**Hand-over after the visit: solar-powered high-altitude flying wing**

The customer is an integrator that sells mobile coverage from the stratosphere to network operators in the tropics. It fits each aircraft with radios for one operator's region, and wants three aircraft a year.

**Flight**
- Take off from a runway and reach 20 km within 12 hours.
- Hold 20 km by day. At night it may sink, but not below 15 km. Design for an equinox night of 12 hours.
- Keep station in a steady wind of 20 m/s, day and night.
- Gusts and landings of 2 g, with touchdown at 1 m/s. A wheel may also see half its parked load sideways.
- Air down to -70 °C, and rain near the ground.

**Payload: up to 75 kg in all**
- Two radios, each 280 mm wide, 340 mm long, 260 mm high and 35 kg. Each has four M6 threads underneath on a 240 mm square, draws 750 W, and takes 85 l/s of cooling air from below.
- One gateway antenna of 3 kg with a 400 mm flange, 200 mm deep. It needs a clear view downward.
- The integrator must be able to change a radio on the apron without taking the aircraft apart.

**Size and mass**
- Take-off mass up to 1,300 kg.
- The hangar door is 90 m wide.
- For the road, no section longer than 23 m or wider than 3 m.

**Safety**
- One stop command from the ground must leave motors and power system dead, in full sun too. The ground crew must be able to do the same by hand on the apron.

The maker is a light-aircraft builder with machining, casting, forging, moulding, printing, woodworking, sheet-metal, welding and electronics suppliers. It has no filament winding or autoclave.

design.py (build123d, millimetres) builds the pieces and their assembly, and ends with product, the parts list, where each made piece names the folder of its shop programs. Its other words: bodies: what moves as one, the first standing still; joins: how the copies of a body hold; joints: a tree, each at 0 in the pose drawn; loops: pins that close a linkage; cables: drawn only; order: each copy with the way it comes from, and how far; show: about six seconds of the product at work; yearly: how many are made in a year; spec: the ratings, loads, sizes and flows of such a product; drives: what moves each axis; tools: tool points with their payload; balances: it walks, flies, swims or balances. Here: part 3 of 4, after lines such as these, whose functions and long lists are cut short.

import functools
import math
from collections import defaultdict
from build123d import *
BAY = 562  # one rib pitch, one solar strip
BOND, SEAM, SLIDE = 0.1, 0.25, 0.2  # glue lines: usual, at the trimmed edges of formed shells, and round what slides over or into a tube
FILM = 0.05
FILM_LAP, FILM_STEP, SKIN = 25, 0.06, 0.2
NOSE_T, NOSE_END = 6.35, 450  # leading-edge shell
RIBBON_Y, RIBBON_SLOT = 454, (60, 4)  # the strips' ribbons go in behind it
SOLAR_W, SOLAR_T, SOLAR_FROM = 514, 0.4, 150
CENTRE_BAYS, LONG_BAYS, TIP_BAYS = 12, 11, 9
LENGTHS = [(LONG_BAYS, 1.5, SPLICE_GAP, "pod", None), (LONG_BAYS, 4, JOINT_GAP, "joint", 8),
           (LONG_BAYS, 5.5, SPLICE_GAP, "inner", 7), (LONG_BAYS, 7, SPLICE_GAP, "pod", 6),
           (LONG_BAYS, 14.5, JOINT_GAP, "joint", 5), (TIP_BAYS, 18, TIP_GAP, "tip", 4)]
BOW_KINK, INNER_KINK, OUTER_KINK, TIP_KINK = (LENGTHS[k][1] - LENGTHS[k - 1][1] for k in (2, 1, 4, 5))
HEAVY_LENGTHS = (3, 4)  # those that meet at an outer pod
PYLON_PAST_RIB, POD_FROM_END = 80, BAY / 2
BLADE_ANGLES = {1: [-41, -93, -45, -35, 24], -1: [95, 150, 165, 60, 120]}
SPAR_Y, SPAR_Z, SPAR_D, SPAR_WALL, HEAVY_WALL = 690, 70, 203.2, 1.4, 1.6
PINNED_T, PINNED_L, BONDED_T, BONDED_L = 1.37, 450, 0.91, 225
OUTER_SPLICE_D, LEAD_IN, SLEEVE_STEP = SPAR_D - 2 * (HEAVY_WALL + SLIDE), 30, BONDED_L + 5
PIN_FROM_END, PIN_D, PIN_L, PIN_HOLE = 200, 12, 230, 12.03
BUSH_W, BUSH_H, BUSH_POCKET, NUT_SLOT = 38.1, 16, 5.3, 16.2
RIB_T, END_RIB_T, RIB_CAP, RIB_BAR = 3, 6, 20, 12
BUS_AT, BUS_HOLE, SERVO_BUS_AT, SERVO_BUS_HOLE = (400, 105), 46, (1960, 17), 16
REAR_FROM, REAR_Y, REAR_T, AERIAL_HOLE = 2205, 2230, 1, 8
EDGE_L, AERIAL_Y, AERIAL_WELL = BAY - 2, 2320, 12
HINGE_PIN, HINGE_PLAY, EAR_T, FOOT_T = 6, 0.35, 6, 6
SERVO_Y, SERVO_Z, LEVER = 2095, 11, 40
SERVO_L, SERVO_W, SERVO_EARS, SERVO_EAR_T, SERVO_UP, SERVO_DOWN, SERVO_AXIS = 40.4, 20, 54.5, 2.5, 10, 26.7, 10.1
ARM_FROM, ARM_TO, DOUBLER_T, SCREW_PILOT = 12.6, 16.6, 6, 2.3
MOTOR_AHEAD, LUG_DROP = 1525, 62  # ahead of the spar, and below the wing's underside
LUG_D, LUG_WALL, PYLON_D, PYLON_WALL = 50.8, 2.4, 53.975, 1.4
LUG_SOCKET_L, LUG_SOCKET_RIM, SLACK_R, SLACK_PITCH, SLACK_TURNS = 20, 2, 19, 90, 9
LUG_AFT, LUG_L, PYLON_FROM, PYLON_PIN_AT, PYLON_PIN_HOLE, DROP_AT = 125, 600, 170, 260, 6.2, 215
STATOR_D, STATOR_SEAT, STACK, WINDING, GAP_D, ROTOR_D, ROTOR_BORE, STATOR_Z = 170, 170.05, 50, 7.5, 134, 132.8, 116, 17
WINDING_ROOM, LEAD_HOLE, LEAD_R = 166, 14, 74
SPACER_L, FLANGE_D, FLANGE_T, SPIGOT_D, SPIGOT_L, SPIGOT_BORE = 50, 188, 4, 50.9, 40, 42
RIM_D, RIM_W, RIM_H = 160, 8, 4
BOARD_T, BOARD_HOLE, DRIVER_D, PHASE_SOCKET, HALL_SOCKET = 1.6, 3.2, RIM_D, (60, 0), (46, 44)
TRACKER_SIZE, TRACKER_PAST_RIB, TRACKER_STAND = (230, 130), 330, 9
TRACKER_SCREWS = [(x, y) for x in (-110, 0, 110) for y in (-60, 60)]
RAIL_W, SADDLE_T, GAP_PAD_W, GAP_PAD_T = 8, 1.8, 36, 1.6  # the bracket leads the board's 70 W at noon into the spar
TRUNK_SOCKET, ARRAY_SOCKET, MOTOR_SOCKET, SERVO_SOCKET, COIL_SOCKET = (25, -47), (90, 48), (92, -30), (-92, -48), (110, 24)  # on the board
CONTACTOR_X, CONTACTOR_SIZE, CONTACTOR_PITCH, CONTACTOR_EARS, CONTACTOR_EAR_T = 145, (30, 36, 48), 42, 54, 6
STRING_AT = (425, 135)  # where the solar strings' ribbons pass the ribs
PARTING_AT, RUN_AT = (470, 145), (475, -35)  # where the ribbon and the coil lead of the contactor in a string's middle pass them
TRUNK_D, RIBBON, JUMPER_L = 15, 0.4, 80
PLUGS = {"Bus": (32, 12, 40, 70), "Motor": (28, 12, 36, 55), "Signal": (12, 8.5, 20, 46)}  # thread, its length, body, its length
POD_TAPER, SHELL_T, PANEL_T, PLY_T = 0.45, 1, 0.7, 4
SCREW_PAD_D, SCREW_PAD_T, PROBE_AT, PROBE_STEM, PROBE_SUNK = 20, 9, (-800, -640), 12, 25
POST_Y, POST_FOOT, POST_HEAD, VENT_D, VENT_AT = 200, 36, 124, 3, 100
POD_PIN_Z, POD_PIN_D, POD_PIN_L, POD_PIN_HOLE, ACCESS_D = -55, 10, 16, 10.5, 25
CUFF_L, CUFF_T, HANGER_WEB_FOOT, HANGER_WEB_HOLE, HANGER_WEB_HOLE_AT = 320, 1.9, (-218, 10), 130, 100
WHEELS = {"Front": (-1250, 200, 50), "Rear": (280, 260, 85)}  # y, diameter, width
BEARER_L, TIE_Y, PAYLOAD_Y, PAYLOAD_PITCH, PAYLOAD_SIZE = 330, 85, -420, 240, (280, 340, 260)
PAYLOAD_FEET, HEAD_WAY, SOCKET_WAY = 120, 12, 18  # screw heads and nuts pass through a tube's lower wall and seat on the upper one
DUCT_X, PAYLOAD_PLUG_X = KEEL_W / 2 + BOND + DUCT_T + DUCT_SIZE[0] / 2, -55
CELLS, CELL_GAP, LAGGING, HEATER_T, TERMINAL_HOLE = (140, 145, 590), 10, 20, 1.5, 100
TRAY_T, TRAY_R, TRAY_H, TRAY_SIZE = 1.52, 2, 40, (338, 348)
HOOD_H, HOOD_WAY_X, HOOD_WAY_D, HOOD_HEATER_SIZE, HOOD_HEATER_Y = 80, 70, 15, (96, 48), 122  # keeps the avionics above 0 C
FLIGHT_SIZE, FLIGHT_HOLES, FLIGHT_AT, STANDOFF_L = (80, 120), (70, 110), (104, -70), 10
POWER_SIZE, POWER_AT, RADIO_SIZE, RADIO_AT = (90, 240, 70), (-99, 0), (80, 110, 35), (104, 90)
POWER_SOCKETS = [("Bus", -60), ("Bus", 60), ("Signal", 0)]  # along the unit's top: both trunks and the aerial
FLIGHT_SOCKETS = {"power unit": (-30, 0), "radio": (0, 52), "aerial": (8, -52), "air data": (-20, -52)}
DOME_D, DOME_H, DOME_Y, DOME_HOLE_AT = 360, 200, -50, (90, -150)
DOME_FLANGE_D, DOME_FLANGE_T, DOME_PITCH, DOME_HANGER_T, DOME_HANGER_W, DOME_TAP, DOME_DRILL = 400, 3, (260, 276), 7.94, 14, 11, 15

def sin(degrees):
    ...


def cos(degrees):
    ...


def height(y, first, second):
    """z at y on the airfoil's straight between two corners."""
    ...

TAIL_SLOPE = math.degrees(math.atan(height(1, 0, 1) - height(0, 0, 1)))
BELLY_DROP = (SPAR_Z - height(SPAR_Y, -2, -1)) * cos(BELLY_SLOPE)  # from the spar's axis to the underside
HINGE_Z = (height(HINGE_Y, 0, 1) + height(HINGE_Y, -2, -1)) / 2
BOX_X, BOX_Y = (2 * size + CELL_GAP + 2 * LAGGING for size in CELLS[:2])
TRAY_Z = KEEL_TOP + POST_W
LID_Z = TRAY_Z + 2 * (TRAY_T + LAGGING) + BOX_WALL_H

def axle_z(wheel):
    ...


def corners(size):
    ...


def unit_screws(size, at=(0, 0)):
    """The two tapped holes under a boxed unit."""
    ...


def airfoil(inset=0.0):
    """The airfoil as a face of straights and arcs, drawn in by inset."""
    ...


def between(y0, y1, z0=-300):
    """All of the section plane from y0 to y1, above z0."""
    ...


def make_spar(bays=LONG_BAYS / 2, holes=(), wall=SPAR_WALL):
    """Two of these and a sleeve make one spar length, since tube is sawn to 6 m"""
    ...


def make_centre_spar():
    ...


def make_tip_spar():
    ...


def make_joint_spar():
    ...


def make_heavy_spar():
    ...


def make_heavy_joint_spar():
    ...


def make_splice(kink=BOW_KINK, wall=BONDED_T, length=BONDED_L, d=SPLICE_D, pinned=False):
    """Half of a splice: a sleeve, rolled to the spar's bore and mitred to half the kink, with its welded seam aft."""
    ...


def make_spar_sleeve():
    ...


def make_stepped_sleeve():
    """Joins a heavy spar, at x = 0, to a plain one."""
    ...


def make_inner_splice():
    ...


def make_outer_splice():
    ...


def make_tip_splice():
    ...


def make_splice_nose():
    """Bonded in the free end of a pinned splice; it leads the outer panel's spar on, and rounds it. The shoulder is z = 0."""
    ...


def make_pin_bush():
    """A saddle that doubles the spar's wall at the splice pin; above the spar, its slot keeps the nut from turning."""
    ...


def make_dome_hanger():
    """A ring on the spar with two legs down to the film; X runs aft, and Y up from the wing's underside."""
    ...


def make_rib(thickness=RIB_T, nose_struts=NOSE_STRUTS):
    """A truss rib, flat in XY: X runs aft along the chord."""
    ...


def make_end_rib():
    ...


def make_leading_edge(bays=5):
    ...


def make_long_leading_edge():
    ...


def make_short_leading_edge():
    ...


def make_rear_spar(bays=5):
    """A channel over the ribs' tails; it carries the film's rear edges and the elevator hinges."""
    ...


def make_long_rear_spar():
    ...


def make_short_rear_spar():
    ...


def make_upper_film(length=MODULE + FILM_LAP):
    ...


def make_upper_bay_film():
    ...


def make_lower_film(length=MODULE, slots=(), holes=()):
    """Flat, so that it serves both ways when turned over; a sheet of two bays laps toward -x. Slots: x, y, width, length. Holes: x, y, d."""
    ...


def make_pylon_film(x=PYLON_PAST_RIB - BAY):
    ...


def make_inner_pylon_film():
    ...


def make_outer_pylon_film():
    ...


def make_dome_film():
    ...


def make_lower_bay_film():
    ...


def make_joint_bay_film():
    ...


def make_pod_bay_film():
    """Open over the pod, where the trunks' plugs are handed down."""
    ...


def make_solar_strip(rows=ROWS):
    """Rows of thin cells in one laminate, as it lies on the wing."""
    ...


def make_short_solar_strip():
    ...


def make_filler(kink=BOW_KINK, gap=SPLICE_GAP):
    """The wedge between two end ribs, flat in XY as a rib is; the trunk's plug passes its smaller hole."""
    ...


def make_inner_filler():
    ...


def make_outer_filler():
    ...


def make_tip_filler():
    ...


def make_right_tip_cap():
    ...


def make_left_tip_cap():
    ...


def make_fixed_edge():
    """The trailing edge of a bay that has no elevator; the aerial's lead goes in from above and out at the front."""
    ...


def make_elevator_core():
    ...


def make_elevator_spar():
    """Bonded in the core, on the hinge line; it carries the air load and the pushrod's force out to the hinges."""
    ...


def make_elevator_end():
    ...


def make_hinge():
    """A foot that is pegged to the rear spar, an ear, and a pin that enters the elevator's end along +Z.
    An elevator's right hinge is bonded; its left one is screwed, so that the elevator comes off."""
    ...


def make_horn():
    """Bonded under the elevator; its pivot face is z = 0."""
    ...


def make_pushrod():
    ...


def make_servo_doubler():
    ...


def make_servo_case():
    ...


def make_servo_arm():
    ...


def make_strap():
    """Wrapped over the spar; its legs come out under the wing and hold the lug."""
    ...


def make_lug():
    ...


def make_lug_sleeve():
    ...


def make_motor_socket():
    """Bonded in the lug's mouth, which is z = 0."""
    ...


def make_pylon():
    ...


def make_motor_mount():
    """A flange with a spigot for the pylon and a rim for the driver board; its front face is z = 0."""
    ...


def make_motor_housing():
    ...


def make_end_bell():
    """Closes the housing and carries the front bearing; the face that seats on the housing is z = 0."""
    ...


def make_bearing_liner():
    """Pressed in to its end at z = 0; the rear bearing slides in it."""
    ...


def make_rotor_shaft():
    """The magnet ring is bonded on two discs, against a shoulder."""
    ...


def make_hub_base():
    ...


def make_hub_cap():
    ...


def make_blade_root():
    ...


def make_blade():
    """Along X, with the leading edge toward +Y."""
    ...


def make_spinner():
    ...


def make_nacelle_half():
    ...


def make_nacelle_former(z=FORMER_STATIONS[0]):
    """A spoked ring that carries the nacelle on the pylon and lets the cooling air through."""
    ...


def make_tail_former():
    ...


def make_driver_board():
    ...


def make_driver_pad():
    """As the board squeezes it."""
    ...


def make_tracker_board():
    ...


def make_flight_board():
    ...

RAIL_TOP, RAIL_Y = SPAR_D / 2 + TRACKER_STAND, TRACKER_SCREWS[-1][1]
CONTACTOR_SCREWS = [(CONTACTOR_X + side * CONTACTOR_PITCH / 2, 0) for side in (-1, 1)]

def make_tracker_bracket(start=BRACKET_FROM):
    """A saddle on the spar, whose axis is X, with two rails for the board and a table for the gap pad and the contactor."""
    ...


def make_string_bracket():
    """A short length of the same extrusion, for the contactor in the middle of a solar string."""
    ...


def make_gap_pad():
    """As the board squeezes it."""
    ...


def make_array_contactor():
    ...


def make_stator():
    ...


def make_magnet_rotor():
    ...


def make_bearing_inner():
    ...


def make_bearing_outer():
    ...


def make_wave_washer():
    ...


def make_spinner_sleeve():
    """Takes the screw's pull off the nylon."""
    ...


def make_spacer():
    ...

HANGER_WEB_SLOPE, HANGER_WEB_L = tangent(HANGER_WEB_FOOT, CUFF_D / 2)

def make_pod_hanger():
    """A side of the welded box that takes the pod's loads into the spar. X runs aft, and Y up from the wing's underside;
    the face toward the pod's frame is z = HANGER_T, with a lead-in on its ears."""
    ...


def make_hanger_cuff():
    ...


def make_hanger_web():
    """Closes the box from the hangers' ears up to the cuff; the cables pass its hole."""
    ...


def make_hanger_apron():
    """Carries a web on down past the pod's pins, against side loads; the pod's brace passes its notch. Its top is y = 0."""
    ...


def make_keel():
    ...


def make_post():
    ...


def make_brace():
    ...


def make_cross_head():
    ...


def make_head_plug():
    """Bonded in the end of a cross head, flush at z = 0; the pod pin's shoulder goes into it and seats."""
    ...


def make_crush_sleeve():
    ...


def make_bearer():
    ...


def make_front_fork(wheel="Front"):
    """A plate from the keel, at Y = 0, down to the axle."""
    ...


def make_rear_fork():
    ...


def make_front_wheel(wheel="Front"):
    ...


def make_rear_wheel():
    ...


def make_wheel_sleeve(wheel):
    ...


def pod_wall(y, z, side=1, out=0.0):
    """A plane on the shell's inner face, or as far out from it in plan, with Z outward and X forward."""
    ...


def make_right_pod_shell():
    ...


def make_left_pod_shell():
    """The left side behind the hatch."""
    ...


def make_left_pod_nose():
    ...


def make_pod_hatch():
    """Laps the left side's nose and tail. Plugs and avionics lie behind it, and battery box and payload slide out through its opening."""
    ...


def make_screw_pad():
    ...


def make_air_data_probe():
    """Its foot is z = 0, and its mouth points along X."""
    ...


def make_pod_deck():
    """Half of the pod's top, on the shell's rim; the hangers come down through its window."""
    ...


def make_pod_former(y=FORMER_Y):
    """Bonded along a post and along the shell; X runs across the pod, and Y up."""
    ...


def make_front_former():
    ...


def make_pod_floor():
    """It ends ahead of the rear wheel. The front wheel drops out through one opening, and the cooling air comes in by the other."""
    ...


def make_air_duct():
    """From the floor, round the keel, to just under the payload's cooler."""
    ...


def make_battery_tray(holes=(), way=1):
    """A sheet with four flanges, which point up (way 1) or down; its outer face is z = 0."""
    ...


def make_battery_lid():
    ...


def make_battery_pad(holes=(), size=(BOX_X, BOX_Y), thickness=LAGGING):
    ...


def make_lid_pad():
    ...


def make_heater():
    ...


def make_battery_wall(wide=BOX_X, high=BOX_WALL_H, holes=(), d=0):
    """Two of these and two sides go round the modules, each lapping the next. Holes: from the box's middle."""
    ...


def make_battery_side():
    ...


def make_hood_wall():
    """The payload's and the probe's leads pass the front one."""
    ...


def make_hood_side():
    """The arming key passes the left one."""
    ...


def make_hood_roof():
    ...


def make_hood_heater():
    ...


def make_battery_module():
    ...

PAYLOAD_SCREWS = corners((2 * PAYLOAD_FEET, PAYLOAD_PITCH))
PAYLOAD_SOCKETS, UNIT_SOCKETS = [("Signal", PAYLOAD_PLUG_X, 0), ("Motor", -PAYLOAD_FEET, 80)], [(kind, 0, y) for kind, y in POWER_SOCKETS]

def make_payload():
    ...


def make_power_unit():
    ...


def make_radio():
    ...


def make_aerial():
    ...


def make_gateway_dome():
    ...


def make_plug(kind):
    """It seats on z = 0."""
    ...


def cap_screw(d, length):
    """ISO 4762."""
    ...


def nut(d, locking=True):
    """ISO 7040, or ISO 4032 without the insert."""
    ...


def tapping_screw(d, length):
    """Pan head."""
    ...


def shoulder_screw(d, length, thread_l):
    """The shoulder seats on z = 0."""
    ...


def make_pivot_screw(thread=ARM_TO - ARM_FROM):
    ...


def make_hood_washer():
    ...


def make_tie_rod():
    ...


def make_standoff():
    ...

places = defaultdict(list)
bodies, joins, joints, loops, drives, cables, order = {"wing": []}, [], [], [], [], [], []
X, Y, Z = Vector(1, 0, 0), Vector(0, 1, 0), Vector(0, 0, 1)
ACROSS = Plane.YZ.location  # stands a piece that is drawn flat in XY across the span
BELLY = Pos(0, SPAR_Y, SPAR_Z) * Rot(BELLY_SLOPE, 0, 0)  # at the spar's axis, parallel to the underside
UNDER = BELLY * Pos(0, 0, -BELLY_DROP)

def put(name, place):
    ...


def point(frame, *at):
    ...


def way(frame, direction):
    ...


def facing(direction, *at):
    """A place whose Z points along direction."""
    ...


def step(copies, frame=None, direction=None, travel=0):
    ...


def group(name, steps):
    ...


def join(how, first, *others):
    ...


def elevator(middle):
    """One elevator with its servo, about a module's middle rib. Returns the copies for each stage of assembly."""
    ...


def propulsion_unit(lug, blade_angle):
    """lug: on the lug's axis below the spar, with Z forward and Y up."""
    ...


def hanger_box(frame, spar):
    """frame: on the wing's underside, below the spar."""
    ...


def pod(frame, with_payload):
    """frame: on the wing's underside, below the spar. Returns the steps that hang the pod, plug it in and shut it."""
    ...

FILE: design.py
def wing_length(frame, side, bays, fixed, pylon_rib, heavy=False):
    """One spar length with all that is bonded to it. frame: at its inboard end, X toward the right wing tip."""
    long = bays * BAY
    at, turned = lambda outboard: frame * Pos(side * outboard, 0, 0), lambda way: Rot(0, 90 - 90 * way, 0)
    tubes = {CENTRE_BAYS: ["Centre spar"] * 2, TIP_BAYS: ["Tip spar"]}.get(bays) or [
        ("Heavy joint spar" if heavy else "Joint spar") if fixed == "joint" else "Spar", "Heavy spar" if heavy and fixed == "pod" else "Spar"]
    spars = [put(name, at(k * long / 2) * Pos(0, SPAR_Y, SPAR_Z) * turned(side)) for k, name in enumerate(tubes)]
    spar_at = lambda outboard: spars[-1 if outboard > long / 2 else 0]
    coupled = [step(spars[0])]
    if len(spars) > 1:
        hand = -side if heavy and fixed == "pod" else side  # from the heavy spar toward the plain one
        sleeve = put("Stepped sleeve" if heavy else "Spar sleeve", at(long / 2) * Pos(0, SPAR_Y, SPAR_Z) * turned(hand) * Pos(-BONDED_L, 0, 0))
        join("glue", sleeve, *spars)
        coupled += [step(copy, frame, X * side, BONDED_L + 20) for copy in (sleeve, spars[1])]
    ribs = [put("End rib", at(END_RIB_T / 2 if k == 0 else long - END_RIB_T / 2) * Pos(-END_RIB_T / 2, 0, 0) * ACROSS) if k in (0, bays)
            else put("Rib", at(k * BAY) * Pos(-RIB_T / 2, 0, 0) * ACROSS) for k in range(bays + 1)]
    for k, rib in enumerate(ribs):
        join("glue", spar_at(k * BAY), rib)
    noses, rears = [], []
    for first, last in ((0, bays // 2), (bays // 2, bays)):
        for members, name in ((noses, "leading edge"), (rears, "rear spar")):
            members.append(put(({4: "short ", 5: "", 6: "long "}[last - first] + name).capitalize(), at((first if side > 0 else last) * BAY)))
            join("glue", members[-1], *ribs[first:last + 1])
    nose_at, rear_at = lambda bay: noses[bay >= bays // 2], lambda bay: rears[bay >= bays // 2]
    made = dict(frame=frame, at=at, side=side, long=long, fixed=fixed, spars=spars, ribs=ribs)
    threaded, inside, outside = ribs[:-1], [], []

    fixed_bay = {"joint": 0, "inner": 0, "pod": bays - 1, "tip": bays - 1}.get(fixed)
    sheets = sorted([(k, 2) for k in range(fixed_bay == 0, bays - 1, 2)] + [(fixed_bay, 1)] * (fixed_bay is not None))
    uppers, lowers, strips, controls = [], [], [], []
    for k, (first, count) in enumerate(sheets):
        middle, sunk, both = at((first + count / 2) * BAY), FILM_STEP * (k % 2), (first, first + count - 1)
        lap = 1 if first < (fixed_bay if fixed else bays // 2) else -1  # outboard or inboard: toward the single bay, or the wing's middle
        if count == 1:
            lower = {"joint": "Joint bay film", "pod": "Pod bay film"}.get(fixed, "Lower bay film")
        else:
            lower = {first: "Outer pylon film" if lap > 0 else "Pylon film", first + 1: "Inner pylon film"}.get(
                pylon_rib, "Dome film" if not fixed and bays // 2 in (first, first + count) else "Lower film")
            controls.append(elevator(middle))
            join("glue", ribs[first + 1], controls[-1]["doubler"])
            join("glue", rear_at(first + (side > 0)), controls[-1]["bonded_hinge"])
        uppers.append(put("Upper film" if count == 2 else "Upper bay film", middle * Pos(side * lap * (count - 1) * FILM_LAP / 2, 0, -sunk)))
        lowers.append(put(lower, middle * UNDER * Pos(0, 0, FILM / 2 + sunk) * turned(-side * lap)))
        for films in (uppers, lowers):
            join("glue", films[-1], *films[-2:-1], *sorted({edge(bay) for edge in (nose_at, rear_at) for bay in both}), *ribs[first:first + count + 1])
        for bay in range(first, first + count):
            strips.append(put("Short solar strip" if count == 1 and fixed in ("joint", "pod") else "Solar strip", at((bay + 0.5) * BAY)))
            join("glue", strips[-1], nose_at(bay), uppers[-1])
    made["servos"] = [control["frame"] for control in controls]

    if fixed:
        edge = put("Fixed edge", at((fixed_bay + 0.5) * BAY))
        join("glue", rear_at(fixed_bay), edge)
        outside.append(step(edge, frame, Y, 30))
    if fixed == "pod":
        made["pod"] = at(long - POD_FROM_END) * UNDER
        made["aerial"] = at(long - BAY / 2) * Pos(0, AERIAL_Y, height(AERIAL_Y, 0, 1)) * Rot(TAIL_SLOPE, 0, 0)
        aerial = put("Navigation aerial", made["aerial"])
        join("glue", edge, aerial)
        inside.append(step(hanger_box(made["pod"], spars[-1]), frame, X * side, BAY))
        outside.append(step(aerial, frame, Z, 30))
    inside.append(step(ribs[-1], frame, X * side, 30))
    if fixed == "joint":
        made["pin"] = pin = at(PIN_FROM_END) * Pos(0, SPAR_Y, SPAR_Z)
        bushes = [put("Pin bush", pin * Rot(turn, 0, 0)) for turn in (0, 180)]
        pin_nut = put("Splice nut", pin * Pos(0, 0, SPAR_D / 2 + BUSH_H - BUSH_POCKET))
        join("glue", spars[0], *bushes)
        join("glue", bushes[0], pin_nut)
        inside += [step(bushes[0], pin, Z, 30), step(bushes[1], pin, -Z, 30), step(pin_nut, pin, Z, 30)]
    if fixed == "tip":
        cap = put("Right tip cap", at(long) * ACROSS) if side > 0 else put("Left tip cap", at(long) * ACROSS * Rot(180, 0, 0))
        join("glue", ribs[-1], cap)
        outside.append(step(cap, frame, X * side, 30))
    if not fixed:
        under = at(long / 2) * UNDER
        seat = under * Pos(0, DOME_Y, 0) * Rot(0, 180, 0)
        for spar, hand in zip(spars, (-1, 1)):
            threaded.append(put("Dome hanger", under * Pos(hand * DOME_PITCH[0] / 2, 0, 0) * ACROSS))
            join("glue", spar, threaded[-1])
        outside += [step(put("Gateway dome", seat), seat, Z, 30), step([put("Bell screw", seat * Pos(x, y, DOME_FLANGE_T)) for x, y in corners(DOME_PITCH)], seat, Z, 25)]
    if pylon_rib:
        made["strap"] = seat = at(pylon_rib * BAY + PYLON_PAST_RIB) * BELLY
        made["lug"] = axis = seat * Plane((0, 0, -BELLY_DROP - LUG_DROP), x_dir=X, z_dir=-Y).location
        strap, lug = put("Strap", seat), put("Lug", axis * Plane((0, 0, -LUG_AFT), x_dir=Z, z_dir=X).location)
        sleeve, socket = put("Lug sleeve", axis * facing(X, 0, 0, PYLON_PIN_AT)), put("Motor socket", axis * Pos(0, 0, LUG_L - LUG_AFT))
        join("glue", strap, spar_at(pylon_rib * BAY + PYLON_PAST_RIB), lug)
        join("glue", lug, sleeve, socket)
        inside.append(step(strap, seat, Z, 400))
        outside += [step(lug, axis, Z, 260), step(sleeve, axis, X, LUG_D + 10), step(socket, axis, Z, LUG_SOCKET_L + 10)]

    station = (pylon_rib or bays // 2) * BAY + TRACKER_PAST_RIB
    made["node"] = at(station)
    saddle = made["node"] * Pos(0, SPAR_Y, SPAR_Z) * Rot(90, 0, 0)
    made["tracker"], table = saddle * Pos(0, 0, RAIL_TOP), saddle * Pos(0, 0, RAIL_TOP - GAP_PAD_T)
    bracket, pad, board = put("Tracker bracket", saddle), put("Gap pad", table), put("Tracker board", made["tracker"])
    made["half"] = bays // 2 * BAY  # at this rib, a second contactor parts the solar string
    parting = at(made["half"] - BAY / 2) * Pos(-CONTACTOR_X, SPAR_Y, SPAR_Z) * Rot(90, 0, 0)
    made["parting"], tables = parting * Pos(0, 0, RAIL_TOP), (table, parting * Pos(0, 0, RAIL_TOP - GAP_PAD_T))
    string_bracket, contactors = put("String bracket", parting), [put("Array contactor", top * Pos(CONTACTOR_X, 0)) for top in tables]
    screws = [put("Board screw", made["tracker"] * Pos(x, y, BOARD_T)) for x, y in TRACKER_SCREWS]
    screws += [put("Bell screw", top * Pos(x, y, CONTACTOR_EAR_T)) for top in tables for x, y in CONTACTOR_SCREWS]
    join("glue", bracket, spar_at(station), pad)
    join("glue", string_bracket, spar_at(made["half"] - BAY / 2))
    inside += [step([bracket, string_bracket], saddle, Z, 40), step([pad, *contactors], saddle, Z, 20), step(board, saddle, Z, 20), step(screws, saddle, Z, 20)]

    every = lambda key: [copy for control in controls for copy in ([control[key]] if isinstance(control[key], str) else control[key])]
    made["group"] = group(f"wing length {len(places['End rib']) // 2}", [
        *coupled, step(threaded, frame, X * side, long + 20), *inside, step(every("doubler"), frame, -X, 20),
        *[step(control["servo"], frame, X, 40) for control in controls], step(every("screws"), frame, X, 25),
        *[step(rear, frame, Y, 40) for rear in rears], *[step(nose, frame * BELLY, -Y, NOSE_END + 30) for nose in noses],
        *[step(control["built"], frame, Y, 40) for control in controls], step(every("hinge_screw"), frame, -Y, 12),
        *[step(lowers[k::2], frame * BELLY, -Z, 130) for k in (1, 0)], *[step(uppers[k::2], frame, Z, 30) for k in (1, 0)],
        step(strips, frame, Z, 30), step(every("rod"), frame, X, 20), step(every("pivots"), frame, X, 25), *outside])
    return made


def spar_frames(side, level):
    """The inboard end of each spar length of one wing, and the point where its axis meets the last one's."""
    end, last, frames = Vector(side * CENTRE_BAYS * BAY / 2, SPAR_Y, level), 0, []
    outward = lambda slope: Vector(side * cos(slope), 0, sin(slope))
    for bays, slope, gap, _, _ in LENGTHS:
        kink = end + outward(last) * gap / 2
        start = kink + outward(slope) * gap / 2
        frames.append((Location(start, (0, -side * slope, 0)) * Pos(0, -SPAR_Y, -SPAR_Z), kink, last))
        end, last = start + outward(slope) * bays * BAY, slope
    return frames


# The front wheels of the inner pods stand on the floor
LOW_AXLE = spar_frames(1, 0)[0][0] * Pos(LONG_BAYS * BAY - POD_FROM_END, 0, 0) * UNDER * Pos(0, WHEELS["Front"][0], axle_z("Front"))
SPAR_LEVEL = (WHEELS["Front"][1] - WHEELS["Front"][2]) / 2 * cos(LENGTHS[0][1]) + WHEELS["Front"][2] / 2 - LOW_AXLE.position.Z

centre = wing_length(Pos(-CENTRE_BAYS * BAY / 2, 0, SPAR_LEVEL - SPAR_Z), 1, CENTRE_BAYS, None, None)
airfield, wings = [step(centre["group"])], {1: [], -1: []}

for side, lengths in wings.items():
    inboard, angles = centre, iter(BLADE_ANGLES[side])
    for (bays, slope, gap, fixed, pylon_rib), (frame, kink, last) in zip(LENGTHS, spar_frames(side, SPAR_LEVEL)):
        here = wing_length(frame, side, bays, fixed, pylon_rib, heavy=len(lengths) in HEAVY_LENGTHS)
        kind = {INNER_KINK: "Inner ", OUTER_KINK: "Outer ", TIP_KINK: "Tip "}.get(slope - last, "")
        before, after = (Location(kink, (0, -side * angle, 0)) for angle in (last, slope))
        sleeves = [put((kind + "splice").capitalize(), at * Rot(0, 0, 90 - 90 * out)) for at, out in ((before, -side), (after, side))]
        filler = put((kind + "filler").capitalize(), (before if side > 0 else after) * Pos(-gap / 2, -SPAR_Y, -SPAR_Z) * ACROSS)
        join("weld", *sleeves)  # TIG, preheated
        join("glue", inboard["spars"][0 if inboard is centre and side < 0 else -1], sleeves[0])
        join("glue", filler, inboard["ribs"][0 if inboard is centre and side < 0 else -1])
        welded, reach = [step(sleeves[0]), step(sleeves[1], after, X * side, 20)], PINNED_L + LEAD_IN
        if fixed == "joint":
            nose = put("Splice nose", after * facing(X * side, side * PINNED_L, 0, 0))
            join("glue", sleeves[1], nose)
            welded.append(step(nose, after, X * side, 20))
        else:
            join("glue", here["spars"][0], sleeves[1])
        splice = group(f"splice {len(places['End rib']) // 2 - 1}", welded)
        airfield += [step(splice, before, X * side, PINNED_L + 20), step(filler, after, X * side, reach + 60), step(here["group"], after, X * side, reach + 20)]
        if fixed == "joint":  # the pin is tightened with its shoulder on the nut, and works in shear
            pin = put("Splice pin", here["pin"] * facing(-Z, 0, 0, SPAR_D / 2 + BUSH_H - BUSH_POCKET))
            airfield.append(step(pin, here["pin"], -Z, PIN_L + 60))
        lengths.append(inboard := here)
    for here in lengths:
        if "pod" in here:
            airfield += pod(here["pod"], here is lengths[0])
        if "lug" in here:  # the unit's plug hangs out of its pylon, and is screwed in before the pylon slides on
            lug = here["lug"]
            here["motor"], built = propulsion_unit(lug, next(angles))
            plug = put("Motor plug", lug * Pos(0, 0, LUG_L - LUG_AFT + LUG_SOCKET_RIM))
            pin, lock = (put(name, lug * facing(X * hand, hand * PYLON_D / 2, 0, PYLON_PIN_AT)) for name, hand in (("Pylon pin", 1), ("Lock nut", -1)))
            airfield += [step(plug, lug, Z, 20), step(built, lug, Z, LUG_L - LUG_AFT - PYLON_FROM + 80), step(pin, lug, X, 80), step(lock, lug, -X, 15)]
order += airfield


# ---------------------------------------------------------------- Wiring
# A station is (frame, point, direction). Lacing at the ribs, sleeving at metal edges and the plugs on the boards are left out
def lead(d, stations, finish="black rubber"):
    cables.append({"d": d, "finish": finish, "through": [["wing", point(frame, *at), way(frame, Vector(heading).normalized())] for frame, at, heading in stations]})


def backward(stations):
    return [(frame, at, -Vector(heading)) for frame, at, heading in stations[::-1]]


def skin_height(y, out):
    return (airfoil(-out) & between(y - 0.005, y + 0.005)).bounding_box().max.Y


def from_tracker(length, x, y):
    return length["tracker"], (x, y, BOARD_T), Z


def trunk_from_tracker(length, out):
    return [from_tracker(length, out * TRUNK_SOCKET[0], TRUNK_SOCKET[1]), (length["node"], (out * 205, *BUS_AT), X * out)]


def through_web(length, x, along=0, end=-1):
    """Up and out through the hole in the hanger box's front or rear web."""
    y, z = (foot + (HANGER_WEB_HOLE_AT + along) * part for foot, part in zip(HANGER_WEB_FOOT, (cos(HANGER_WEB_SLOPE), sin(HANGER_WEB_SLOPE))))
    return length["pod"], (x, -end * y, z), (0, end * 0.7, 0.7)


def from_power_unit(length, k):
    kind, y = POWER_SOCKETS[k]
    return length["pod"], (POWER_AT[0], y, LID_Z + POWER_SIZE[2] + PLUGS[kind][3]), Z


def trunk_from_pod(length, out):
    return [from_power_unit(length, out > 0), through_web(length, out * 28, -15), (length["at"](length["long"] - POD_FROM_END), (out * 225, *BUS_AT), X * out)]


def under_spar(length, x, y):
    node = length["node"]
    return [from_tracker(length, x, y), (node, (x, 525, -8), -Z), (node, (x, 580, -50), Y), (node, (x, 760, -48), Y)]


def wire_length(length):
    """The solar strips and the servos of one spar length, from its tracker."""
    node, at, servos = length["node"], length["at"], sorted(length["servos"], key=lambda frame: frame.position.X)
    rail = (0, SOLAR_FROM + 20, skin_height(SOLAR_FROM + 20, BOND + SOLAR_T + RIBBON / 2))
    for rib in sorted({*range(BAY, length["long"], BAY)} - {length["half"]}):
        lead(RIBBON, [(at(rib + end * JUMPER_L / 2), rail, X * length["side"]) for end in (-1, 1)], "copper")
    stud = lambda y, on="tracker": (length[on], (CONTACTOR_X, y, CONTACTOR_SIZE[2] - GAP_PAD_T), Z)
    socket = lambda x: from_tracker(length, ARRAY_SOCKET[0] + x, ARRAY_SOCKET[1])
    for end, out in ((at(BAY / 2), -length["side"]), (at(length["long"] - BAY / 2), length["side"])):  # the string's two poles; plus passes the contactor
        lead(RIBBON, [(end, (0, RIBBON_Y, skin_height(RIBBON_Y, BOND)), -Z), (end, (0, RIBBON_Y, 165), -Z), (end, (-out * 50, *STRING_AT), X * -out),
                      (node, (out * 210, *STRING_AT), X * -out), *backward([stud(-9) if out > 0 else socket(10)])], "copper")
    lead(4, [stud(9), (length["tracker"], ((CONTACTOR_X + ARRAY_SOCKET[0]) / 2, 26, 75), (-2, 1, 0)), *backward([socket(-10)])], "orange rubber")
    lead(2, [(length["tracker"], (CONTACTOR_X, CONTACTOR_SIZE[1] / 2, 20), Y), *backward([from_tracker(length, *COIL_SOCKET)])])
    # The string's two halves meet in the second contactor, whose coil hangs on the first one's
    side, before, after = length["side"], at(length["half"] - BAY / 2), at(length["half"] + BAY / 2)
    across = [(after, (-side * 50, *PARTING_AT), X * -side), (before, (side * 100, *PARTING_AT), X * -side)]
    for bay, y, over in ((before, 9, []), (after, -9, across)):
        lead(RIBBON, [(bay, (0, RIBBON_Y, skin_height(RIBBON_Y, BOND)), -Z), (bay, (0, RIBBON_Y, 165), -Z), *over, *backward([stud(y, "parting")])], "copper")
    coil = lambda on: (length[on], (CONTACTOR_X, -CONTACTOR_SIZE[1] / 2, 20), -Y)
    lead(2, [coil("tracker"), (node, (CONTACTOR_X - side * 30, *RUN_AT), X * -side), (before, (side * 60, *RUN_AT), X * -side), *backward([coil("parting")])])
    case, (bus, level) = SERVO_AXIS - SERVO_L, (SERVO_BUS_AT[0] - SERVO_Y, SERVO_BUS_AT[1] - SERVO_Z)
    arriving = lambda servo, up: [(servo, (bus, level + up, -120), Z), (servo, (case, 2 * up, -21), X)]
    for first, second in zip(servos, servos[1:]):
        lead(3.5, [(first, (case, 0, -13), -X), (first, (bus + 30, level, -32), -X), (first, (bus, level + 3, -5), Z), *arriving(second, 3)])
    nearest = next(servo for servo in servos if servo.position.X > node.position.X)
    x, low = SERVO_SOCKET[0], SERVO_BUS_AT[1] - 3
    lead(3.5, [*under_spar(length, *SERVO_SOCKET), (node, (x, 1050, -42), Y), (node, (x, SERVO_BUS_AT[0] - 50, low), Y),
               (node, (x + 50, SERVO_BUS_AT[0], low), X), *arriving(nearest, -3)])


def wire_motor(length):
    """From the tracker to the socket in the lug, and from its plug, with a coil of slack in the pylon, to the driver."""
    strap, lug, motor, side = length["strap"], length["lug"], length["motor"], length["side"]
    board, mouth = RIM_H - SPACER_L, LUG_L - LUG_AFT
    lead(8, [*under_spar(length, *MOTOR_SOCKET), (strap, (side * 80, DROP_AT, -75), X * -side), (strap, (0, DROP_AT, -BELLY_DROP), -Z),
             (lug, (0, -13, -LUG_AFT - 20), Z), (lug, (0, -13, PYLON_PIN_AT + 50), Z), (lug, (0, 0, mouth - LUG_SOCKET_L), Z)])
    start, climb = mouth + LUG_SOCKET_RIM + PLUGS["Motor"][3], SLACK_PITCH / (2 * math.pi * SLACK_R)
    coil = [(lug, (SLACK_R * cos(a), SLACK_R * sin(a), start + 70 + SLACK_PITCH * a / 360), (-sin(a), cos(a), climb)) for a in range(0, 360 * SLACK_TURNS + 1, 90)]
    lead(8, [(lug, (0, 0, start), Z), *coil, (motor, (0, 0, board), Z)])
    for d, socket, y in ((8, PHASE_SOCKET, -2.5), (2.5, HALL_SOCKET, 3.5)):
        over = [(motor, (58, 26, -14), (1, -1.2, 0))] if socket == HALL_SOCKET else []
        lead(d, [(motor, (*socket, board + BOARD_T), (0.4, 0, 1)), *over, (motor, (LEAD_R, y, 2), Z), (motor, (LEAD_R, y, STATOR_Z - WINDING - 2.5), Z)])


def wire_pod(length, with_payload):
    frame, bay = length["pod"], length["at"](length["long"] - POD_FROM_END)
    lid, probe = frame * Pos(0, 0, LID_Z), frame * Pos(-BOND / 2, 0) * pod_wall(*PROBE_AT, -1, PANEL_T).location
    wall, top, cells, way_z = POWER_AT[0] + POWER_SIZE[0] / 2, STANDOFF_L - TRAY_T + BOARD_T, -TRAY_T - LAGGING, POWER_SIZE[2] / 2
    socket = lambda name: (lid, (FLIGHT_AT[0] + FLIGHT_SOCKETS[name][0], FLIGHT_AT[1] + FLIGHT_SOCKETS[name][1], top), -Z)
    for x, y in corners((44, 44)):
        lead(8, [(lid, (wall, y, 42 + 0.7 * x), X), (lid, (x, y, -10), -Z), (lid, (x, y, cells), -Z)], "orange rubber")
    lead(3, [(lid, (wall, 0, 45), X), (lid, (0, 0, -10), -Z), (lid, (0, 0, cells - CELLS[2]), -Z)])
    lead(3, [(lid, (wall, HOOD_HEATER_Y - 15, 30), X), (lid, (-25, HOOD_HEATER_Y - 15, HEATER_T), -Z)])
    lead(6, [(lid, (wall, FLIGHT_AT[1], 60), X), socket("power unit")])
    lead(3, [(lid, (wall, -105, 60), X), socket("aerial")])
    lead(4, [(lid, (RADIO_AT[0], RADIO_AT[1] - 30, RADIO_SIZE[2]), Z), (lid, (RADIO_AT[0], 25, 68), -Y), socket("radio")])
    lead(3, [(probe, (0, 0, -PROBE_SUNK), -Z), (frame, (HOOD_WAY_X, PAYLOAD_Y, -520), (0, 1, 1)), (lid, (HOOD_WAY_X, -POST_Y - 20, way_z), Y),
             (lid, (HOOD_WAY_X, LAGGING - BOX_Y / 2, way_z), Y), socket("air data")])
    lead(4, [(length["aerial"], (0, 0, 0), (0, -1, -1)), (bay, (0, AERIAL_Y - 16, HINGE_Z), -Y), (bay, (0, REAR_Y + 10, HINGE_Z), -Y), (bay, (0, REAR_FROM, HINGE_Z), -Y),
             (frame, (-30, 300, 110), -Y), *backward([from_power_unit(length, 2), through_web(length, -30, -15, 1)])])
    if with_payload:
        lead(8, [(lid, (-HOOD_WAY_X, -POWER_SIZE[1] / 2, way_z), -Y), (lid, (-HOOD_WAY_X, -POST_Y - 20, way_z), -Y),
                 (frame, (-PAYLOAD_FEET, PAYLOAD_Y + 80, TRAY_Z + PAYLOAD_SIZE[2] + PLUGS["Motor"][3]), -Z)])
        side, line = length["side"], (BUS_AT[0], BUS_AT[1] - TRUNK_D)  # Ethernet to the gateway dome, under the trunk
        ends = (length["frame"], centre["at"](centre["long"] * (side > 0)))
        lead(6, [(frame, (PAYLOAD_PLUG_X, PAYLOAD_Y, TRAY_Z + PAYLOAD_SIZE[2] + PLUGS["Signal"][3]), Z), (frame, (PAYLOAD_PLUG_X, -POST_Y, -130), (0, 1, 0.8)),
                 (frame, (PAYLOAD_PLUG_X / 2, -130, -20), Z), through_web(length, 0, -40), (bay, (-side * 240, *line), X * -side), *[(end, (0, *line), X * -side) for end in ends],
                 (MIDDLE, (side * 300, *line), X * -side), (MIDDLE * UNDER, (side * DOME_HOLE_AT[0], DOME_HOLE_AT[1] - 4, 0), -Z)], "blue rubber")


MIDDLE = centre["at"](centre["long"] / 2)
wire_length(centre)
lead(6, [from_tracker(centre, *MOTOR_SOCKET), (centre["node"], (0, 500, 0), -X), (MIDDLE * UNDER, (DOME_PITCH[0] / 2, -190, 70), -X),
         (MIDDLE * UNDER, (DOME_HOLE_AT[0], DOME_HOLE_AT[1] + 4, 0), -Z)])
for side, lengths in wings.items():
    inboard, run = centre, trunk_from_tracker(centre, side)
    for here in lengths:
        last_rib = inboard["at"](0 if inboard is centre and side < 0 else inboard["long"])
        run += [(frame, (0, *BUS_AT), X * side) for frame in (last_rib, here["frame"])]
        lead(TRUNK_D, run + backward(trunk_from_tracker(here, -side)), "orange rubber")
        inboard, run = here, trunk_from_tracker(here, side)
        wire_length(here)
        if "motor" in here:
            wire_motor(here)
        if "pod" in here:
            lead(TRUNK_D, run + backward(trunk_from_pod(here, -side)), "orange rubber")
            run = trunk_from_pod(here, side)
            wire_pod(here, here is lengths[0])


def copies(name, piece):
    return [place * piece for place in places[name]]


if __name__ == "__main__":
    assembly = Compound(children=[
        *copies("Spar", make_spar()),  # Spar
        *copies("Centre spar", make_centre_spar()),  # Centre spar
        *copies("Tip spar", make_tip_spar()),  # Tip spar
        *copies("Joint spar", make_joint_spar()),  # Joint spar
        *copies("Heavy spar", make_heavy_spar()),  # Heavy spar
        *copies("Heavy joint spar", make_heavy_joint_spar()),  # Heavy joint spar
        *copies("Spar sleeve", make_spar_sleeve()),  # Spar sleeve
        *copies("Stepped sleeve", make_stepped_sleeve()),  # Stepped sleeve
        *copies("Splice", make_splice()),  # Splice
        *copies("Inner splice", make_inner_splice()),  # Inner splice
        *copies("Outer splice", make_outer_splice()),  # Outer splice
        *copies("Tip splice", make_tip_splice()),  # Tip splice
        *copies("Splice nose", make_splice_nose()),  # Splice nose
        *copies("Rear spar", make_rear_spar()),  # Rear spar
        *copies("Long rear spar", make_long_rear_spar()),  # Long rear spar
        *copies("Short rear spar", make_short_rear_spar()),  # Short rear spar
        *copies("Rib", make_rib()),  # Rib
        *copies("End rib", make_end_rib()),  # End rib
        *copies("Servo doubler", make_servo_doubler()),  # Servo doubler
        *copies("Pod former", make_pod_former()),  # Pod former
        *copies("Front former", make_front_former()),  # Front former
        *copies("Pod deck", make_pod_deck()),  # Pod deck
        *copies("Pod floor", make_pod_floor()),  # Pod floor
        *copies("Leading edge", make_leading_edge()),  # Leading edge
        *copies("Long leading edge", make_long_leading_edge()),  # Long leading edge
        *copies("Short leading edge", make_short_leading_edge()),  # Short leading edge
        *copies("Filler", make_filler()),  # Filler
        *copies("Inner filler", make_inner_filler()),  # Inner filler
        *copies("Outer filler", make_outer_filler()),  # Outer filler
        *copies("Tip filler", make_tip_filler()),  # Tip filler
        *copies("Right tip cap", make_right_tip_cap()),  # Right tip cap
        *copies("Left tip cap", make_left_tip_cap()),  # Left tip cap
        *copies("Elevator core", make_elevator_core()),  # Elevator core
        *copies("Elevator spar", make_elevator_spar()),  # Elevator spar
        *copies("Upper film", make_upper_film()),  # Upper film
        *copies("Upper bay film", make_upper_bay_film()),  # Upper bay film
        *copies("Lower film", make_lower_film()),  # Lower film
        *copies("Pylon film", make_pylon_film()),  # Pylon film
        *copies("Inner pylon film", make_inner_pylon_film()),  # Inner pylon film
        *copies("Outer pylon film", make_outer_pylon_film()),  # Outer pylon film
        *copies("Dome film", make_dome_film()),  # Dome film
        *copies("Lower bay film", make_lower_bay_film()),  # Lower bay film
        *copies("Joint bay film", make_joint_bay_film()),  # Joint bay film
        *copies("Pod bay film", make_pod_bay_film()),  # Pod bay film
        *copies("Fixed edge", make_fixed_edge()),  # Fixed edge
        *copies("Hinge", make_hinge()),  # Hinge
        *copies("Pin bush", make_pin_bush()),  # Pin bush
        *copies("Tracker bracket", make_tracker_bracket()),  # Tracker bracket
        *copies("String bracket", make_string_bracket()),  # String bracket
        *copies("Dome hanger", make_dome_hanger()),  # Dome hanger
        *copies("Nacelle former", make_nacelle_former()),  # Nacelle former
        *copies("Tail former", make_tail_former()),  # Tail former
        *copies("Horn", make_horn()),  # Horn
        *copies("Spinner", make_spinner()),  # Spinner
        *copies("Elevator end", make_elevator_end()),  # Elevator end
        *copies("Pushrod", make_pushrod()),  # Pushrod
        *copies("Lug", make_lug()),  # Lug
        *copies("Pylon", make_pylon()),  # Pylon
        *copies("Motor mount", make_motor_mount()),  # Motor mount
        *copies("End bell", make_end_bell()),  # End bell
        *copies("Bearing liner", make_bearing_liner()),  # Bearing liner
        *copies("Keel", make_keel()),  # Keel
        *copies("Post", make_post()),  # Post
        *copies("Cross head", make_cross_head()),  # Cross head
        *copies("Head plug", make_head_plug()),  # Head plug
        *copies("Brace", make_brace()),  # Brace
        *copies("Bearer", make_bearer()),  # Bearer
        *copies("Strap", make_strap()),  # Strap
        *copies("Battery tray", make_battery_tray()),  # Battery tray
        *copies("Battery lid", make_battery_lid()),  # Battery lid
        *copies("Motor housing", make_motor_housing()),  # Motor housing
        *copies("Rotor shaft", make_rotor_shaft()),  # Rotor shaft
        *copies("Hub base", make_hub_base()),  # Hub base
        *copies("Hub cap", make_hub_cap()),  # Hub cap
        *copies("Blade root", make_blade_root()),  # Blade root
        *copies("Pod hanger", make_pod_hanger()),  # Pod hanger
        *copies("Hanger cuff", make_hanger_cuff()),  # Hanger cuff
        *copies("Hanger web", make_hanger_web()),  # Hanger web
        *copies("Hanger apron", make_hanger_apron()),  # Hanger apron
        *copies("Front fork", make_front_fork()),  # Front fork
        *copies("Rear fork", make_rear_fork()),  # Rear fork
        *copies("Blade", make_blade()),  # Blade
        *copies("Nacelle half", make_nacelle_half()),  # Nacelle half
        *copies("Right pod shell", make_right_pod_shell()),  # Right pod shell
        *copies("Left pod shell", make_left_pod_shell()),  # Left pod shell
        *copies("Left pod nose", make_left_pod_nose()),  # Left pod nose
        *copies("Pod hatch", make_pod_hatch()),  # Pod hatch
        *copies("Screw pad", make_screw_pad()),  # Screw pad
        *copies("Air duct", make_air_duct()),  # Air duct
        *copies("Battery pad", make_battery_pad()),  # Battery pad
        *copies("Lid pad", make_lid_pad()),  # Lid pad
        *copies("Battery wall", make_battery_wall()),  # Battery wall
        *copies("Battery side", make_battery_side()),  # Battery side
        *copies("Hood wall", make_hood_wall()),  # Hood wall
        *copies("Hood side", make_hood_side()),  # Hood side
        *copies("Hood roof", make_hood_roof()),  # Hood roof
        *copies("Driver board", make_driver_board()),  # Driver board
        *copies("Tracker board", make_tracker_board()),  # Tracker board
        *copies("Flight board", make_flight_board()),  # Flight board
        *copies("Solar strip", make_solar_strip()),  # Solar strip
        *copies("Short solar strip", make_short_solar_strip()),  # Short solar strip
        *copies("Servo case", make_servo_case()),  # Servo case
        *copies("Servo arm", make_servo_arm()),  # Servo arm
        *copies("Pivot screw", make_pivot_screw()),  # Pivot screw
        *copies("Horn screw", make_pivot_screw(EAR_T)),  # Horn screw
        *copies("Stator", make_stator()),  # Stator
        *copies("Magnet rotor", make_magnet_rotor()),  # Magnet rotor
        *copies("Wave washer", make_wave_washer()),  # Wave washer
        *copies("Spacer", make_spacer()),  # Spacer
        *copies("Front wheel", make_front_wheel()),  # Front wheel
        *copies("Front wheel sleeve", make_wheel_sleeve("Front")),  # Front wheel sleeve
        *copies("Rear wheel", make_rear_wheel()),  # Rear wheel
        *copies("Rear wheel sleeve", make_wheel_sleeve("Rear")),  # Rear wheel sleeve
        *copies("Battery module", make_battery_module()),  # Battery module
        *copies("Heater", make_heater()),  # Heater
        *copies("Hood heater", make_hood_heater()),  # Hood heater
        *copies("Array contactor", make_array_contactor()),  # Array contactor
        *copies("Gap pad", make_gap_pad()),  # Gap pad
        *copies("Driver pad", make_driver_pad()),  # Driver pad
        *copies("Air data probe", make_air_data_probe()),  # Air data probe
        *copies("Power unit", make_power_unit()),  # Power unit
        *copies("Command radio", make_radio()),  # Command radio
        *copies("Payload", make_payload()),  # Payload
        *copies("Navigation aerial", make_aerial()),  # Navigation aerial
        *copies("Gateway dome", make_gateway_dome()),  # Gateway dome
        *copies("Bus plug", make_plug("Bus")),  # Bus plug
        *copies("Motor plug", make_plug("Motor")),  # Motor plug
        *copies("Motor socket", make_motor_socket()),  # Motor socket
        *copies("Signal plug", make_plug("Signal")),  # Signal plug
        *copies("Bearing inner ring", make_bearing_inner()),  # Bearing inner ring
        *copies("Bearing outer ring", make_bearing_outer()),  # Bearing outer ring
        *copies("Servo screw", tapping_screw(2.9, 13)),  # Servo screw
        *copies("Nacelle screw", tapping_screw(2.9, 9.5)),  # Nacelle screw
        *copies("Hatch screw", tapping_screw(2.9, 9.5)),  # Hatch screw
        *copies("Hinge screw", tapping_screw(2.2, 6.5)),  # Hinge screw
        *copies("Crush sleeve", make_crush_sleeve()),  # Crush sleeve
        *copies("Lug sleeve", make_lug_sleeve()),  # Lug sleeve
        *copies("Hood washer", make_hood_washer()),  # Hood washer
        *copies("Spinner sleeve", make_spinner_sleeve()),  # Spinner sleeve
        *copies("Board screw", cap_screw(3, 8)),  # Board screw
        *copies("Bell screw", cap_screw(4, 12)),  # Bell screw
        *copies("Mount screw", cap_screw(4, 65)),  # Mount screw
        *copies("Hub screw", cap_screw(6, 40)),  # Hub screw
        *copies("Spinner screw", cap_screw(6, 12)),  # Spinner screw
        *copies("Pylon pin", cap_screw(6, 65)),  # Pylon pin
        *copies("Payload screw", cap_screw(6, 16)),  # Payload screw
        *copies("Frame screw", cap_screw(8, 130)),  # Frame screw
        *copies("Splice pin", shoulder_screw(PIN_D, PIN_L, 16)),  # Splice pin
        *copies("Pod pin", shoulder_screw(POD_PIN_D, POD_PIN_L, 13)),  # Pod pin
        *copies("Axle", cap_screw(12, 130)),  # Axle
        *copies("Lock nut", nut(6)),  # Lock nut
        *copies("Frame nut", nut(8)),  # Frame nut
        *copies("Axle nut", nut(12)),  # Axle nut
        *copies("Splice nut", nut(10, False)),  # Splice nut
        *copies("Tie rod", make_tie_rod()),  # Tie rod
        *copies("Standoff", make_standoff()),  # Standoff
    ])


def made(name, material, finish, **more):
    return {"folder": name.lower().replace(" ", "_"), "material": material, "finish": finish, **more}


def unit(name, material, finish, grams, **more):
    return {"bought": name, "material": material, "finish": finish, "grams": grams, **more}


def tapped(d, start, end):
    return {"male": False, "d": d, "pitch": {3: 0.5, 4: 0.7, 6: 1, 8: 1.25, 10: 1.5, 12: 1, 28: 1.5, 32: 1.5}[d], "from": start, "to": end}


def male(d, long):
    """A male thread from z = 0 downward."""
    return [{**tapped(d, (0, 0, 0), (0, 0, -long)), "male": True}]


def socket_threads(sockets, z):
    return [tapped(PLUGS[kind][0], (x, y, z), (x, y, z - PLUGS[kind][1] - LUG_SOCKET_RIM)) for kind, x, y in sockets]


def unit_threads(screws, d):
    return [tapped(d, (x, y, 0), (x, y, 4 * d)) for x, y in screws]


ALLOY, HARD_ALLOY, SHEET_ALLOY, STEEL, STAINLESS = "aluminium 6061-T6", "aluminium 7075-T6", "aluminium 5052-H32", "alloy steel 42CrMo4", "stainless steel 420"
BARE, PALE, PALE_PAINT, GREY, CELL_BLACK = "plain aluminium", "#e3ebef plastic", "#e3ebef paint", "#b4c5d2 plastic", "#10141c plastic"
SERVO = "bus servo, standard case, digital, metal gears, CAN, 12 V, 3.2 N m, heated, for -70 C, with 40 mm arm"
MOTOR = "frameless torque motor 170 x 50, bore 116, 24 N m, 0.65 N m/A, Hall sensors and thermistor, wound for 1400 rpm at 100 V"
FRONT_WHEEL, REAR_WHEEL = (f"pneumatic aircraft wheel {d} x {wide}, {kg} kg, ball bearings, bore 12" for (_, d, wide), kg in zip(WHEELS.values(), (150, 300)))
PROPELLERS, ELEVATORS = ([joint["name"] for joint in joints if joint["name"].startswith(kind)] for kind in ("propeller", "elevator"))


def flight(left_turns, right_turns, elevator_angle, seconds):
    move = {name: 360 * (right_turns if k < len(PROPELLERS) / 2 else left_turns) for k, name in enumerate(PROPELLERS)}
    return {"move": {**move, **dict.fromkeys(ELEVATORS, elevator_angle)}, "seconds": seconds, "steady": True}


product = {
    "name": "Solar stratospheric flying wing, 78 m",
    "yearly": 3,
    "pieces": {
        "Spar": made("Spar", HARD_ALLOY, BARE),
        "Centre spar": made("Centre spar", HARD_ALLOY, BARE),
        "Tip spar": made("Tip spar", HARD_ALLOY, BARE),
        "Joint spar": made("Joint spar", HARD_ALLOY, BARE),
        "Heavy spar": made("Heavy spar", HARD_ALLOY, BARE),
        "Heavy joint spar": made("Heavy joint spar", HARD_ALLOY, BARE),
        "Spar sleeve": made("Spar sleeve", ALLOY, BARE),
        "Stepped sleeve": made("Stepped sleeve", STEEL, "zinc steel"),
        "Splice": made("Splice", STEEL, "grey paint"),
        "Inner splice": made("Inner splice", STEEL, "zinc steel"),
        "Outer splice": made("Outer splice", STEEL, "zinc steel"),
        "Tip splice": made("Tip splice", STEEL, "grey paint"),
        "Splice nose": made("Splice nose", "PA12", PALE),
        "Rear spar": made("Rear spar", "aluminium 6063-T6", BARE),
        "Long rear spar": made("Long rear spar", "aluminium 6063-T6", BARE),
        "Short rear spar": made("Short rear spar", "aluminium 6063-T6", BARE),
        "Rib": made("Rib", "plywood", "plywood"),
        "End rib": made("End rib", "plywood", "plywood"),
        "Servo doubler": made("Servo doubler", "plywood", "plywood"),
        "Pod former": made("Pod former", "plywood", "plywood"),
        "Front former": made("Front former", "plywood", "plywood"),
        "Pod deck": made("Pod deck", "plywood", PALE_PAINT),
        "Pod floor": made("Pod floor", "plywood", PALE_PAINT),
        "Leading edge": made("Leading edge", "foam", PALE),
        "Long leading edge": made("Long leading edge", "foam", PALE),
        "Short leading edge": made("Short leading edge", "foam", PALE),
        "Filler": made("Filler", "foam", PALE),
        "Inner filler": made("Inner filler", "foam", PALE),
        "Outer filler": made("Outer filler", "foam", PALE),
        "Tip filler": made("Tip filler", "foam", PALE),
        "Right tip cap": made("Right tip cap", "foam", PALE),
        "Left tip cap": made("Left tip cap", "foam", PALE),
        "Elevator core": made("Elevator core", "foam", PALE),
        "Elevator spar": made("Elevator spar", ALLOY, BARE),
        "Upper film": made("Upper film", "PET", PALE),
        "Upper bay film": made("Upper bay film", "PET", PALE),
        "Lower film": made("Lower film", "PET", PALE),
        "Pylon film": made("Pylon film", "PET", PALE),
        "Inner pylon film": made("Inner pylon film", "PET", PALE),
        "Outer pylon film": made("Outer pylon film", "PET", PALE),
        "Dome film": made("Dome film", "PET", PALE),
        "Lower bay film": made("Lower bay film", "PET", PALE),
        "Joint bay film": made("Joint bay film", "PET", PALE),
        "Pod bay film": made("Pod bay film", "PET", PALE),
        "Fixed edge": made("Fixed edge", "foam", PALE),
        "Hinge": made("Hinge", "PA12", PALE),
        "Pin bush": made("Pin bush", HARD_ALLOY, BARE),
        "Tracker bracket": made("Tracker bracket", "aluminium 6063-T6", BARE),
        "String bracket": made("String bracket", "aluminium 6063-T6", BARE),
        "Dome hanger": made("Dome hanger", ALLOY, BARE),
        "Nacelle former": made("Nacelle former", "PA12", PALE),
        "Tail former": made("Tail former", "PA12", PALE),
        "Horn": made("Horn", "PA12", PALE),
        "Spinner": made("Spinner", "PA12", GREY),
        "Elevator end": made("Elevator end", ALLOY, BARE),
        "Pushrod": made("Pushrod", ALLOY, BARE),
        "Lug": made("Lug", ALLOY, BARE),
        "Pylon": made("Pylon", ALLOY, BARE),
        "Motor mount": made("Motor mount", ALLOY, BARE),
        "End bell": made("End bell", ALLOY, BARE),
        "Bearing liner": made("Bearing liner", STAINLESS, "stainless steel"),
        "Keel": made("Keel", ALLOY, BARE),
        "Post": made("Post", ALLOY, BARE),
        "Cross head": made("Cross head", ALLOY, BARE),
        "Head plug": made("Head plug", HARD_ALLOY, BARE),
        "Brace": made("Brace", ALLOY, BARE),
        "Bearer": made("Bearer", ALLOY, BARE),
        "Strap": made("Strap", SHEET_ALLOY, BARE),
        "Battery tray": made("Battery tray", SHEET_ALLOY, BARE),
        "Battery lid": made("Battery lid", SHEET_ALLOY, BARE),
        "Motor housing": made("Motor housing", ALLOY, "black anodised aluminium"),
        "Rotor shaft": made("Rotor shaft", STAINLESS, "stainless steel"),
        "Hub base": made("Hub base", HARD_ALLOY, BARE),
        "Hub cap": made("Hub cap", HARD_ALLOY, BARE),
        "Blade root": made("Blade root", HARD_ALLOY, BARE),
        "Pod hanger": made("Pod hanger", ALLOY, BARE),
        "Hanger cuff": made("Hanger cuff", ALLOY, BARE),
        "Hanger web": made("Hanger web", ALLOY, BARE),
        "Hanger apron": made("Hanger apron", ALLOY, BARE),
        "Front fork": made("Front fork", HARD_ALLOY, BARE),
        "Rear fork": made("Rear fork", HARD_ALLOY, BARE),
        "Blade": made("Blade", "spruce", "#8ea3b5 paint"),
        "Nacelle half": made("Nacelle half", "ASA", PALE),
        "Right pod shell": made("Right pod shell", "ASA", PALE),
        "Left pod shell": made("Left pod shell", "ASA", PALE),
        "Left pod nose": made("Left pod nose", "ASA", PALE),
        "Pod hatch": made("Pod hatch", "ASA", PALE),
        "Screw pad": made("Screw pad", "PA12", PALE),
        "Air duct": made("Air duct", "PA12", PALE),
        "Battery pad": made("Battery pad", "foam", "grey plastic"),
        "Lid pad": made("Lid pad", "foam", "grey plastic"),
        "Battery wall": made("Battery wall", "foam", "grey plastic"),
        "Battery side": made("Battery side", "foam", "grey plastic"),
        "Hood wall": made("Hood wall", "foam", "grey plastic"),
        "Hood side": made("Hood side", "foam", "grey plastic"),
        "Hood roof": made("Hood roof", "foam", "grey plastic"),
        "Driver board": made("Driver board", "FR4", "green"),
        "Tracker board": made("Tracker board", "FR4", "green"),
        "Flight board": made("Flight board", "FR4", "green"),

        "Solar strip": unit("flexible solar laminate 514 x 2054, 7.1 V, 390 W in the sun at 20 km, with bypass diodes", "thin-film gallium arsenide in fluoropolymer", CELL_BLACK, 350),
        "Short solar strip": unit("flexible solar laminate 514 x 1264, 4.4 V, 240 W in the sun at 20 km, with bypass diodes", "thin-film gallium arsenide in fluoropolymer", CELL_BLACK, 215),
        "Servo case": unit(SERVO, "pa6, glass-filled", "black plastic", 64),
        "Servo arm": unit(SERVO, "aluminium", BARE, 6, threads=[tapped(3, (0, -LEVER, ARM_TO), (0, -LEVER, ARM_FROM))]),
        "Pivot screw": unit("shoulder screw 4 x 6, M3 x 4, 12.9", "alloy steel 12.9", "blackened steel", 1.7, threads=male(3, ARM_TO - ARM_FROM)),
        "Horn screw": unit("thread-forming shoulder screw 4 x 6, for plastics, 3 x 6", "hardened steel", "blackened steel", 1.7, threads=[{**tapped(3, (0, 0, 0), (0, 0, -EAR_T)), "male": True, "pitch": -1}]),
        "Stator": unit(MOTOR, "laminated silicon steel and copper", "copper", 3280),
        "Magnet rotor": unit(MOTOR, "steel ring with neodymium magnets", "nickel", 1350),
        "Wave washer": unit("wave spring washer for bearing 6004, 41.6 x 35 x 0.5, free height 3, 75 N at 2", "spring steel", "bright steel", 1.6, flexible=True),
        "Spacer": unit("aluminium round spacer M4 x 50, plain, outside 8", "aluminium", BARE, 4.8),
        "Front wheel": unit(FRONT_WHEEL, "rubber on aluminium", "black rubber", 750),
        "Front wheel sleeve": unit(FRONT_WHEEL, "steel", "steel", 180),
        "Rear wheel": unit(REAR_WHEEL, "rubber on aluminium", "black rubber", 2000),
        "Rear wheel sleeve": unit(REAR_WHEEL, "steel", "steel", 180),
        "Battery module": unit("lithium-ion battery module 28S 101 V 115 Ah, silicon anodes, with protection board and thermistors", "lithium-ion cells", "blue plastic", 27000),
        "Heater": unit("heating mat 100 V 80 W with thermostat and thermal fuse", "etched foil in polyimide", "orange plastic", 150),
        "Hood heater": unit("heating mat 100 V 40 W with thermostat and thermal fuse", "etched foil in polyimide", "orange plastic", 20),
        "Array contactor": unit("sealed DC contactor 450 V 60 A, coil 12 V 2 W", "PBT-GF30 case", "black plastic", 120),
        "Gap pad": unit("thermal gap pad 220 x 36 x 2, 3 W/mK, self-adhesive", "silicone", "grey rubber", 40),
        "Driver pad": unit("thermal gap pad 80 x 28 x 4.5, 3 W/mK, self-adhesive", "silicone", "grey rubber", 26),
        "Air data probe": unit("heated pitot-static probe with its pressure sensors, 0 to 250 Pa, 12 V 15 W", "aluminium", BARE, 120),
        "Power unit": unit("power distribution unit 120 V 200 A with contactor, two 80 A trunk fuses, load fuses, arming key switch and 12 V 25 A converter", "aluminium case", "dark grey paint", 1800,
                           threads=unit_threads(unit_screws(POWER_SIZE), 4) + socket_threads(UNIT_SOCKETS, POWER_SIZE[2])),
        "Command radio": unit("command and flight termination radio 12 V 10 W", "aluminium case", "dark grey paint", 350, threads=unit_threads(unit_screws(RADIO_SIZE), 4)),
        "Payload": unit("LTE base station radio 700 MHz with antenna array, finned cooler and blower, 120 V 750 W", "aluminium case", "light grey paint", 35000,
                        threads=unit_threads(PAYLOAD_SCREWS, 6) + socket_threads(PAYLOAD_SOCKETS, PAYLOAD_SIZE[2])),
        "Navigation aerial": unit("satellite navigation antenna with receiver, 12 V 1 W", "ASA radome", "white plastic", 180),
        "Gateway dome": unit("steered millimetre-wave gateway antenna in radome, 80 to 120 V 40 W", "glass-fibre radome", "white plastic", 3000),
        "Bus plug": unit("keyed screw-locking cable plug M32, 2 x 100 A, 2 x 20 A and 6 signal contacts", "aluminium", "nickel", 130, threads=male(*PLUGS["Bus"][:2])),
        "Motor plug": unit("keyed screw-locking cable plug M28, 2 x 40 A and 4 signal contacts", "aluminium", "nickel", 70, threads=male(*PLUGS["Motor"][:2])),
        "Motor socket": unit("keyed socket M28 in a round shell, 2 x 40 A and 4 signal contacts", "aluminium", "nickel", 60, threads=socket_threads([("Motor", 0, 0)], LUG_SOCKET_RIM)),
        "Signal plug": unit("keyed screw-locking cable plug M12, 8 contacts, screened", "brass, nickel plated", "nickel", 23, threads=male(*PLUGS["Signal"][:2])),
        "Bearing inner ring": {"bought": "BEARING 6004"},
        "Bearing outer ring": {"bought": "BEARING 6004"},
        "Servo screw": {"bought": "TAPPING 2.9x13"},
        "Nacelle screw": {"bought": "TAPPING 2.9x9.5"},
        "Hatch screw": {"bought": "TAPPING 2.9x9.5"},
        "Hinge screw": {"bought": "TAPPING 2.2x6.5"},
        "Crush sleeve": unit("aluminium round spacer 5/8 x 4 in, plain, bore 8.4", "aluminium", BARE, 39),
        "Lug sleeve": unit("aluminium round spacer M6 x 50, plain, outside 10", "aluminium", BARE, 6.3),
        "Hood washer": unit("large or penny washer M6, 30 x 1.5, zinc steel", "mild steel", "zinc steel", 7.9),
        "Spinner sleeve": unit("aluminium round spacer M6 x 4, plain, outside 10", "aluminium", BARE, 0.5),
        "Board screw": {"bought": "ISO4762 M3x8"},
        "Bell screw": {"bought": "ISO4762 M4x12"},
        "Mount screw": {"bought": "ISO4762 M4x65"},
        "Hub screw": {"bought": "ISO4762 M6x40"},
        "Spinner screw": {"bought": "ISO4762 M6x12"},
        "Pylon pin": {"bought": "ISO4762 M6x65"},
        "Payload screw": {"bought": "ISO4762 M6x16"},
        "Frame screw": {"bought": "ISO4762 M8x130"},
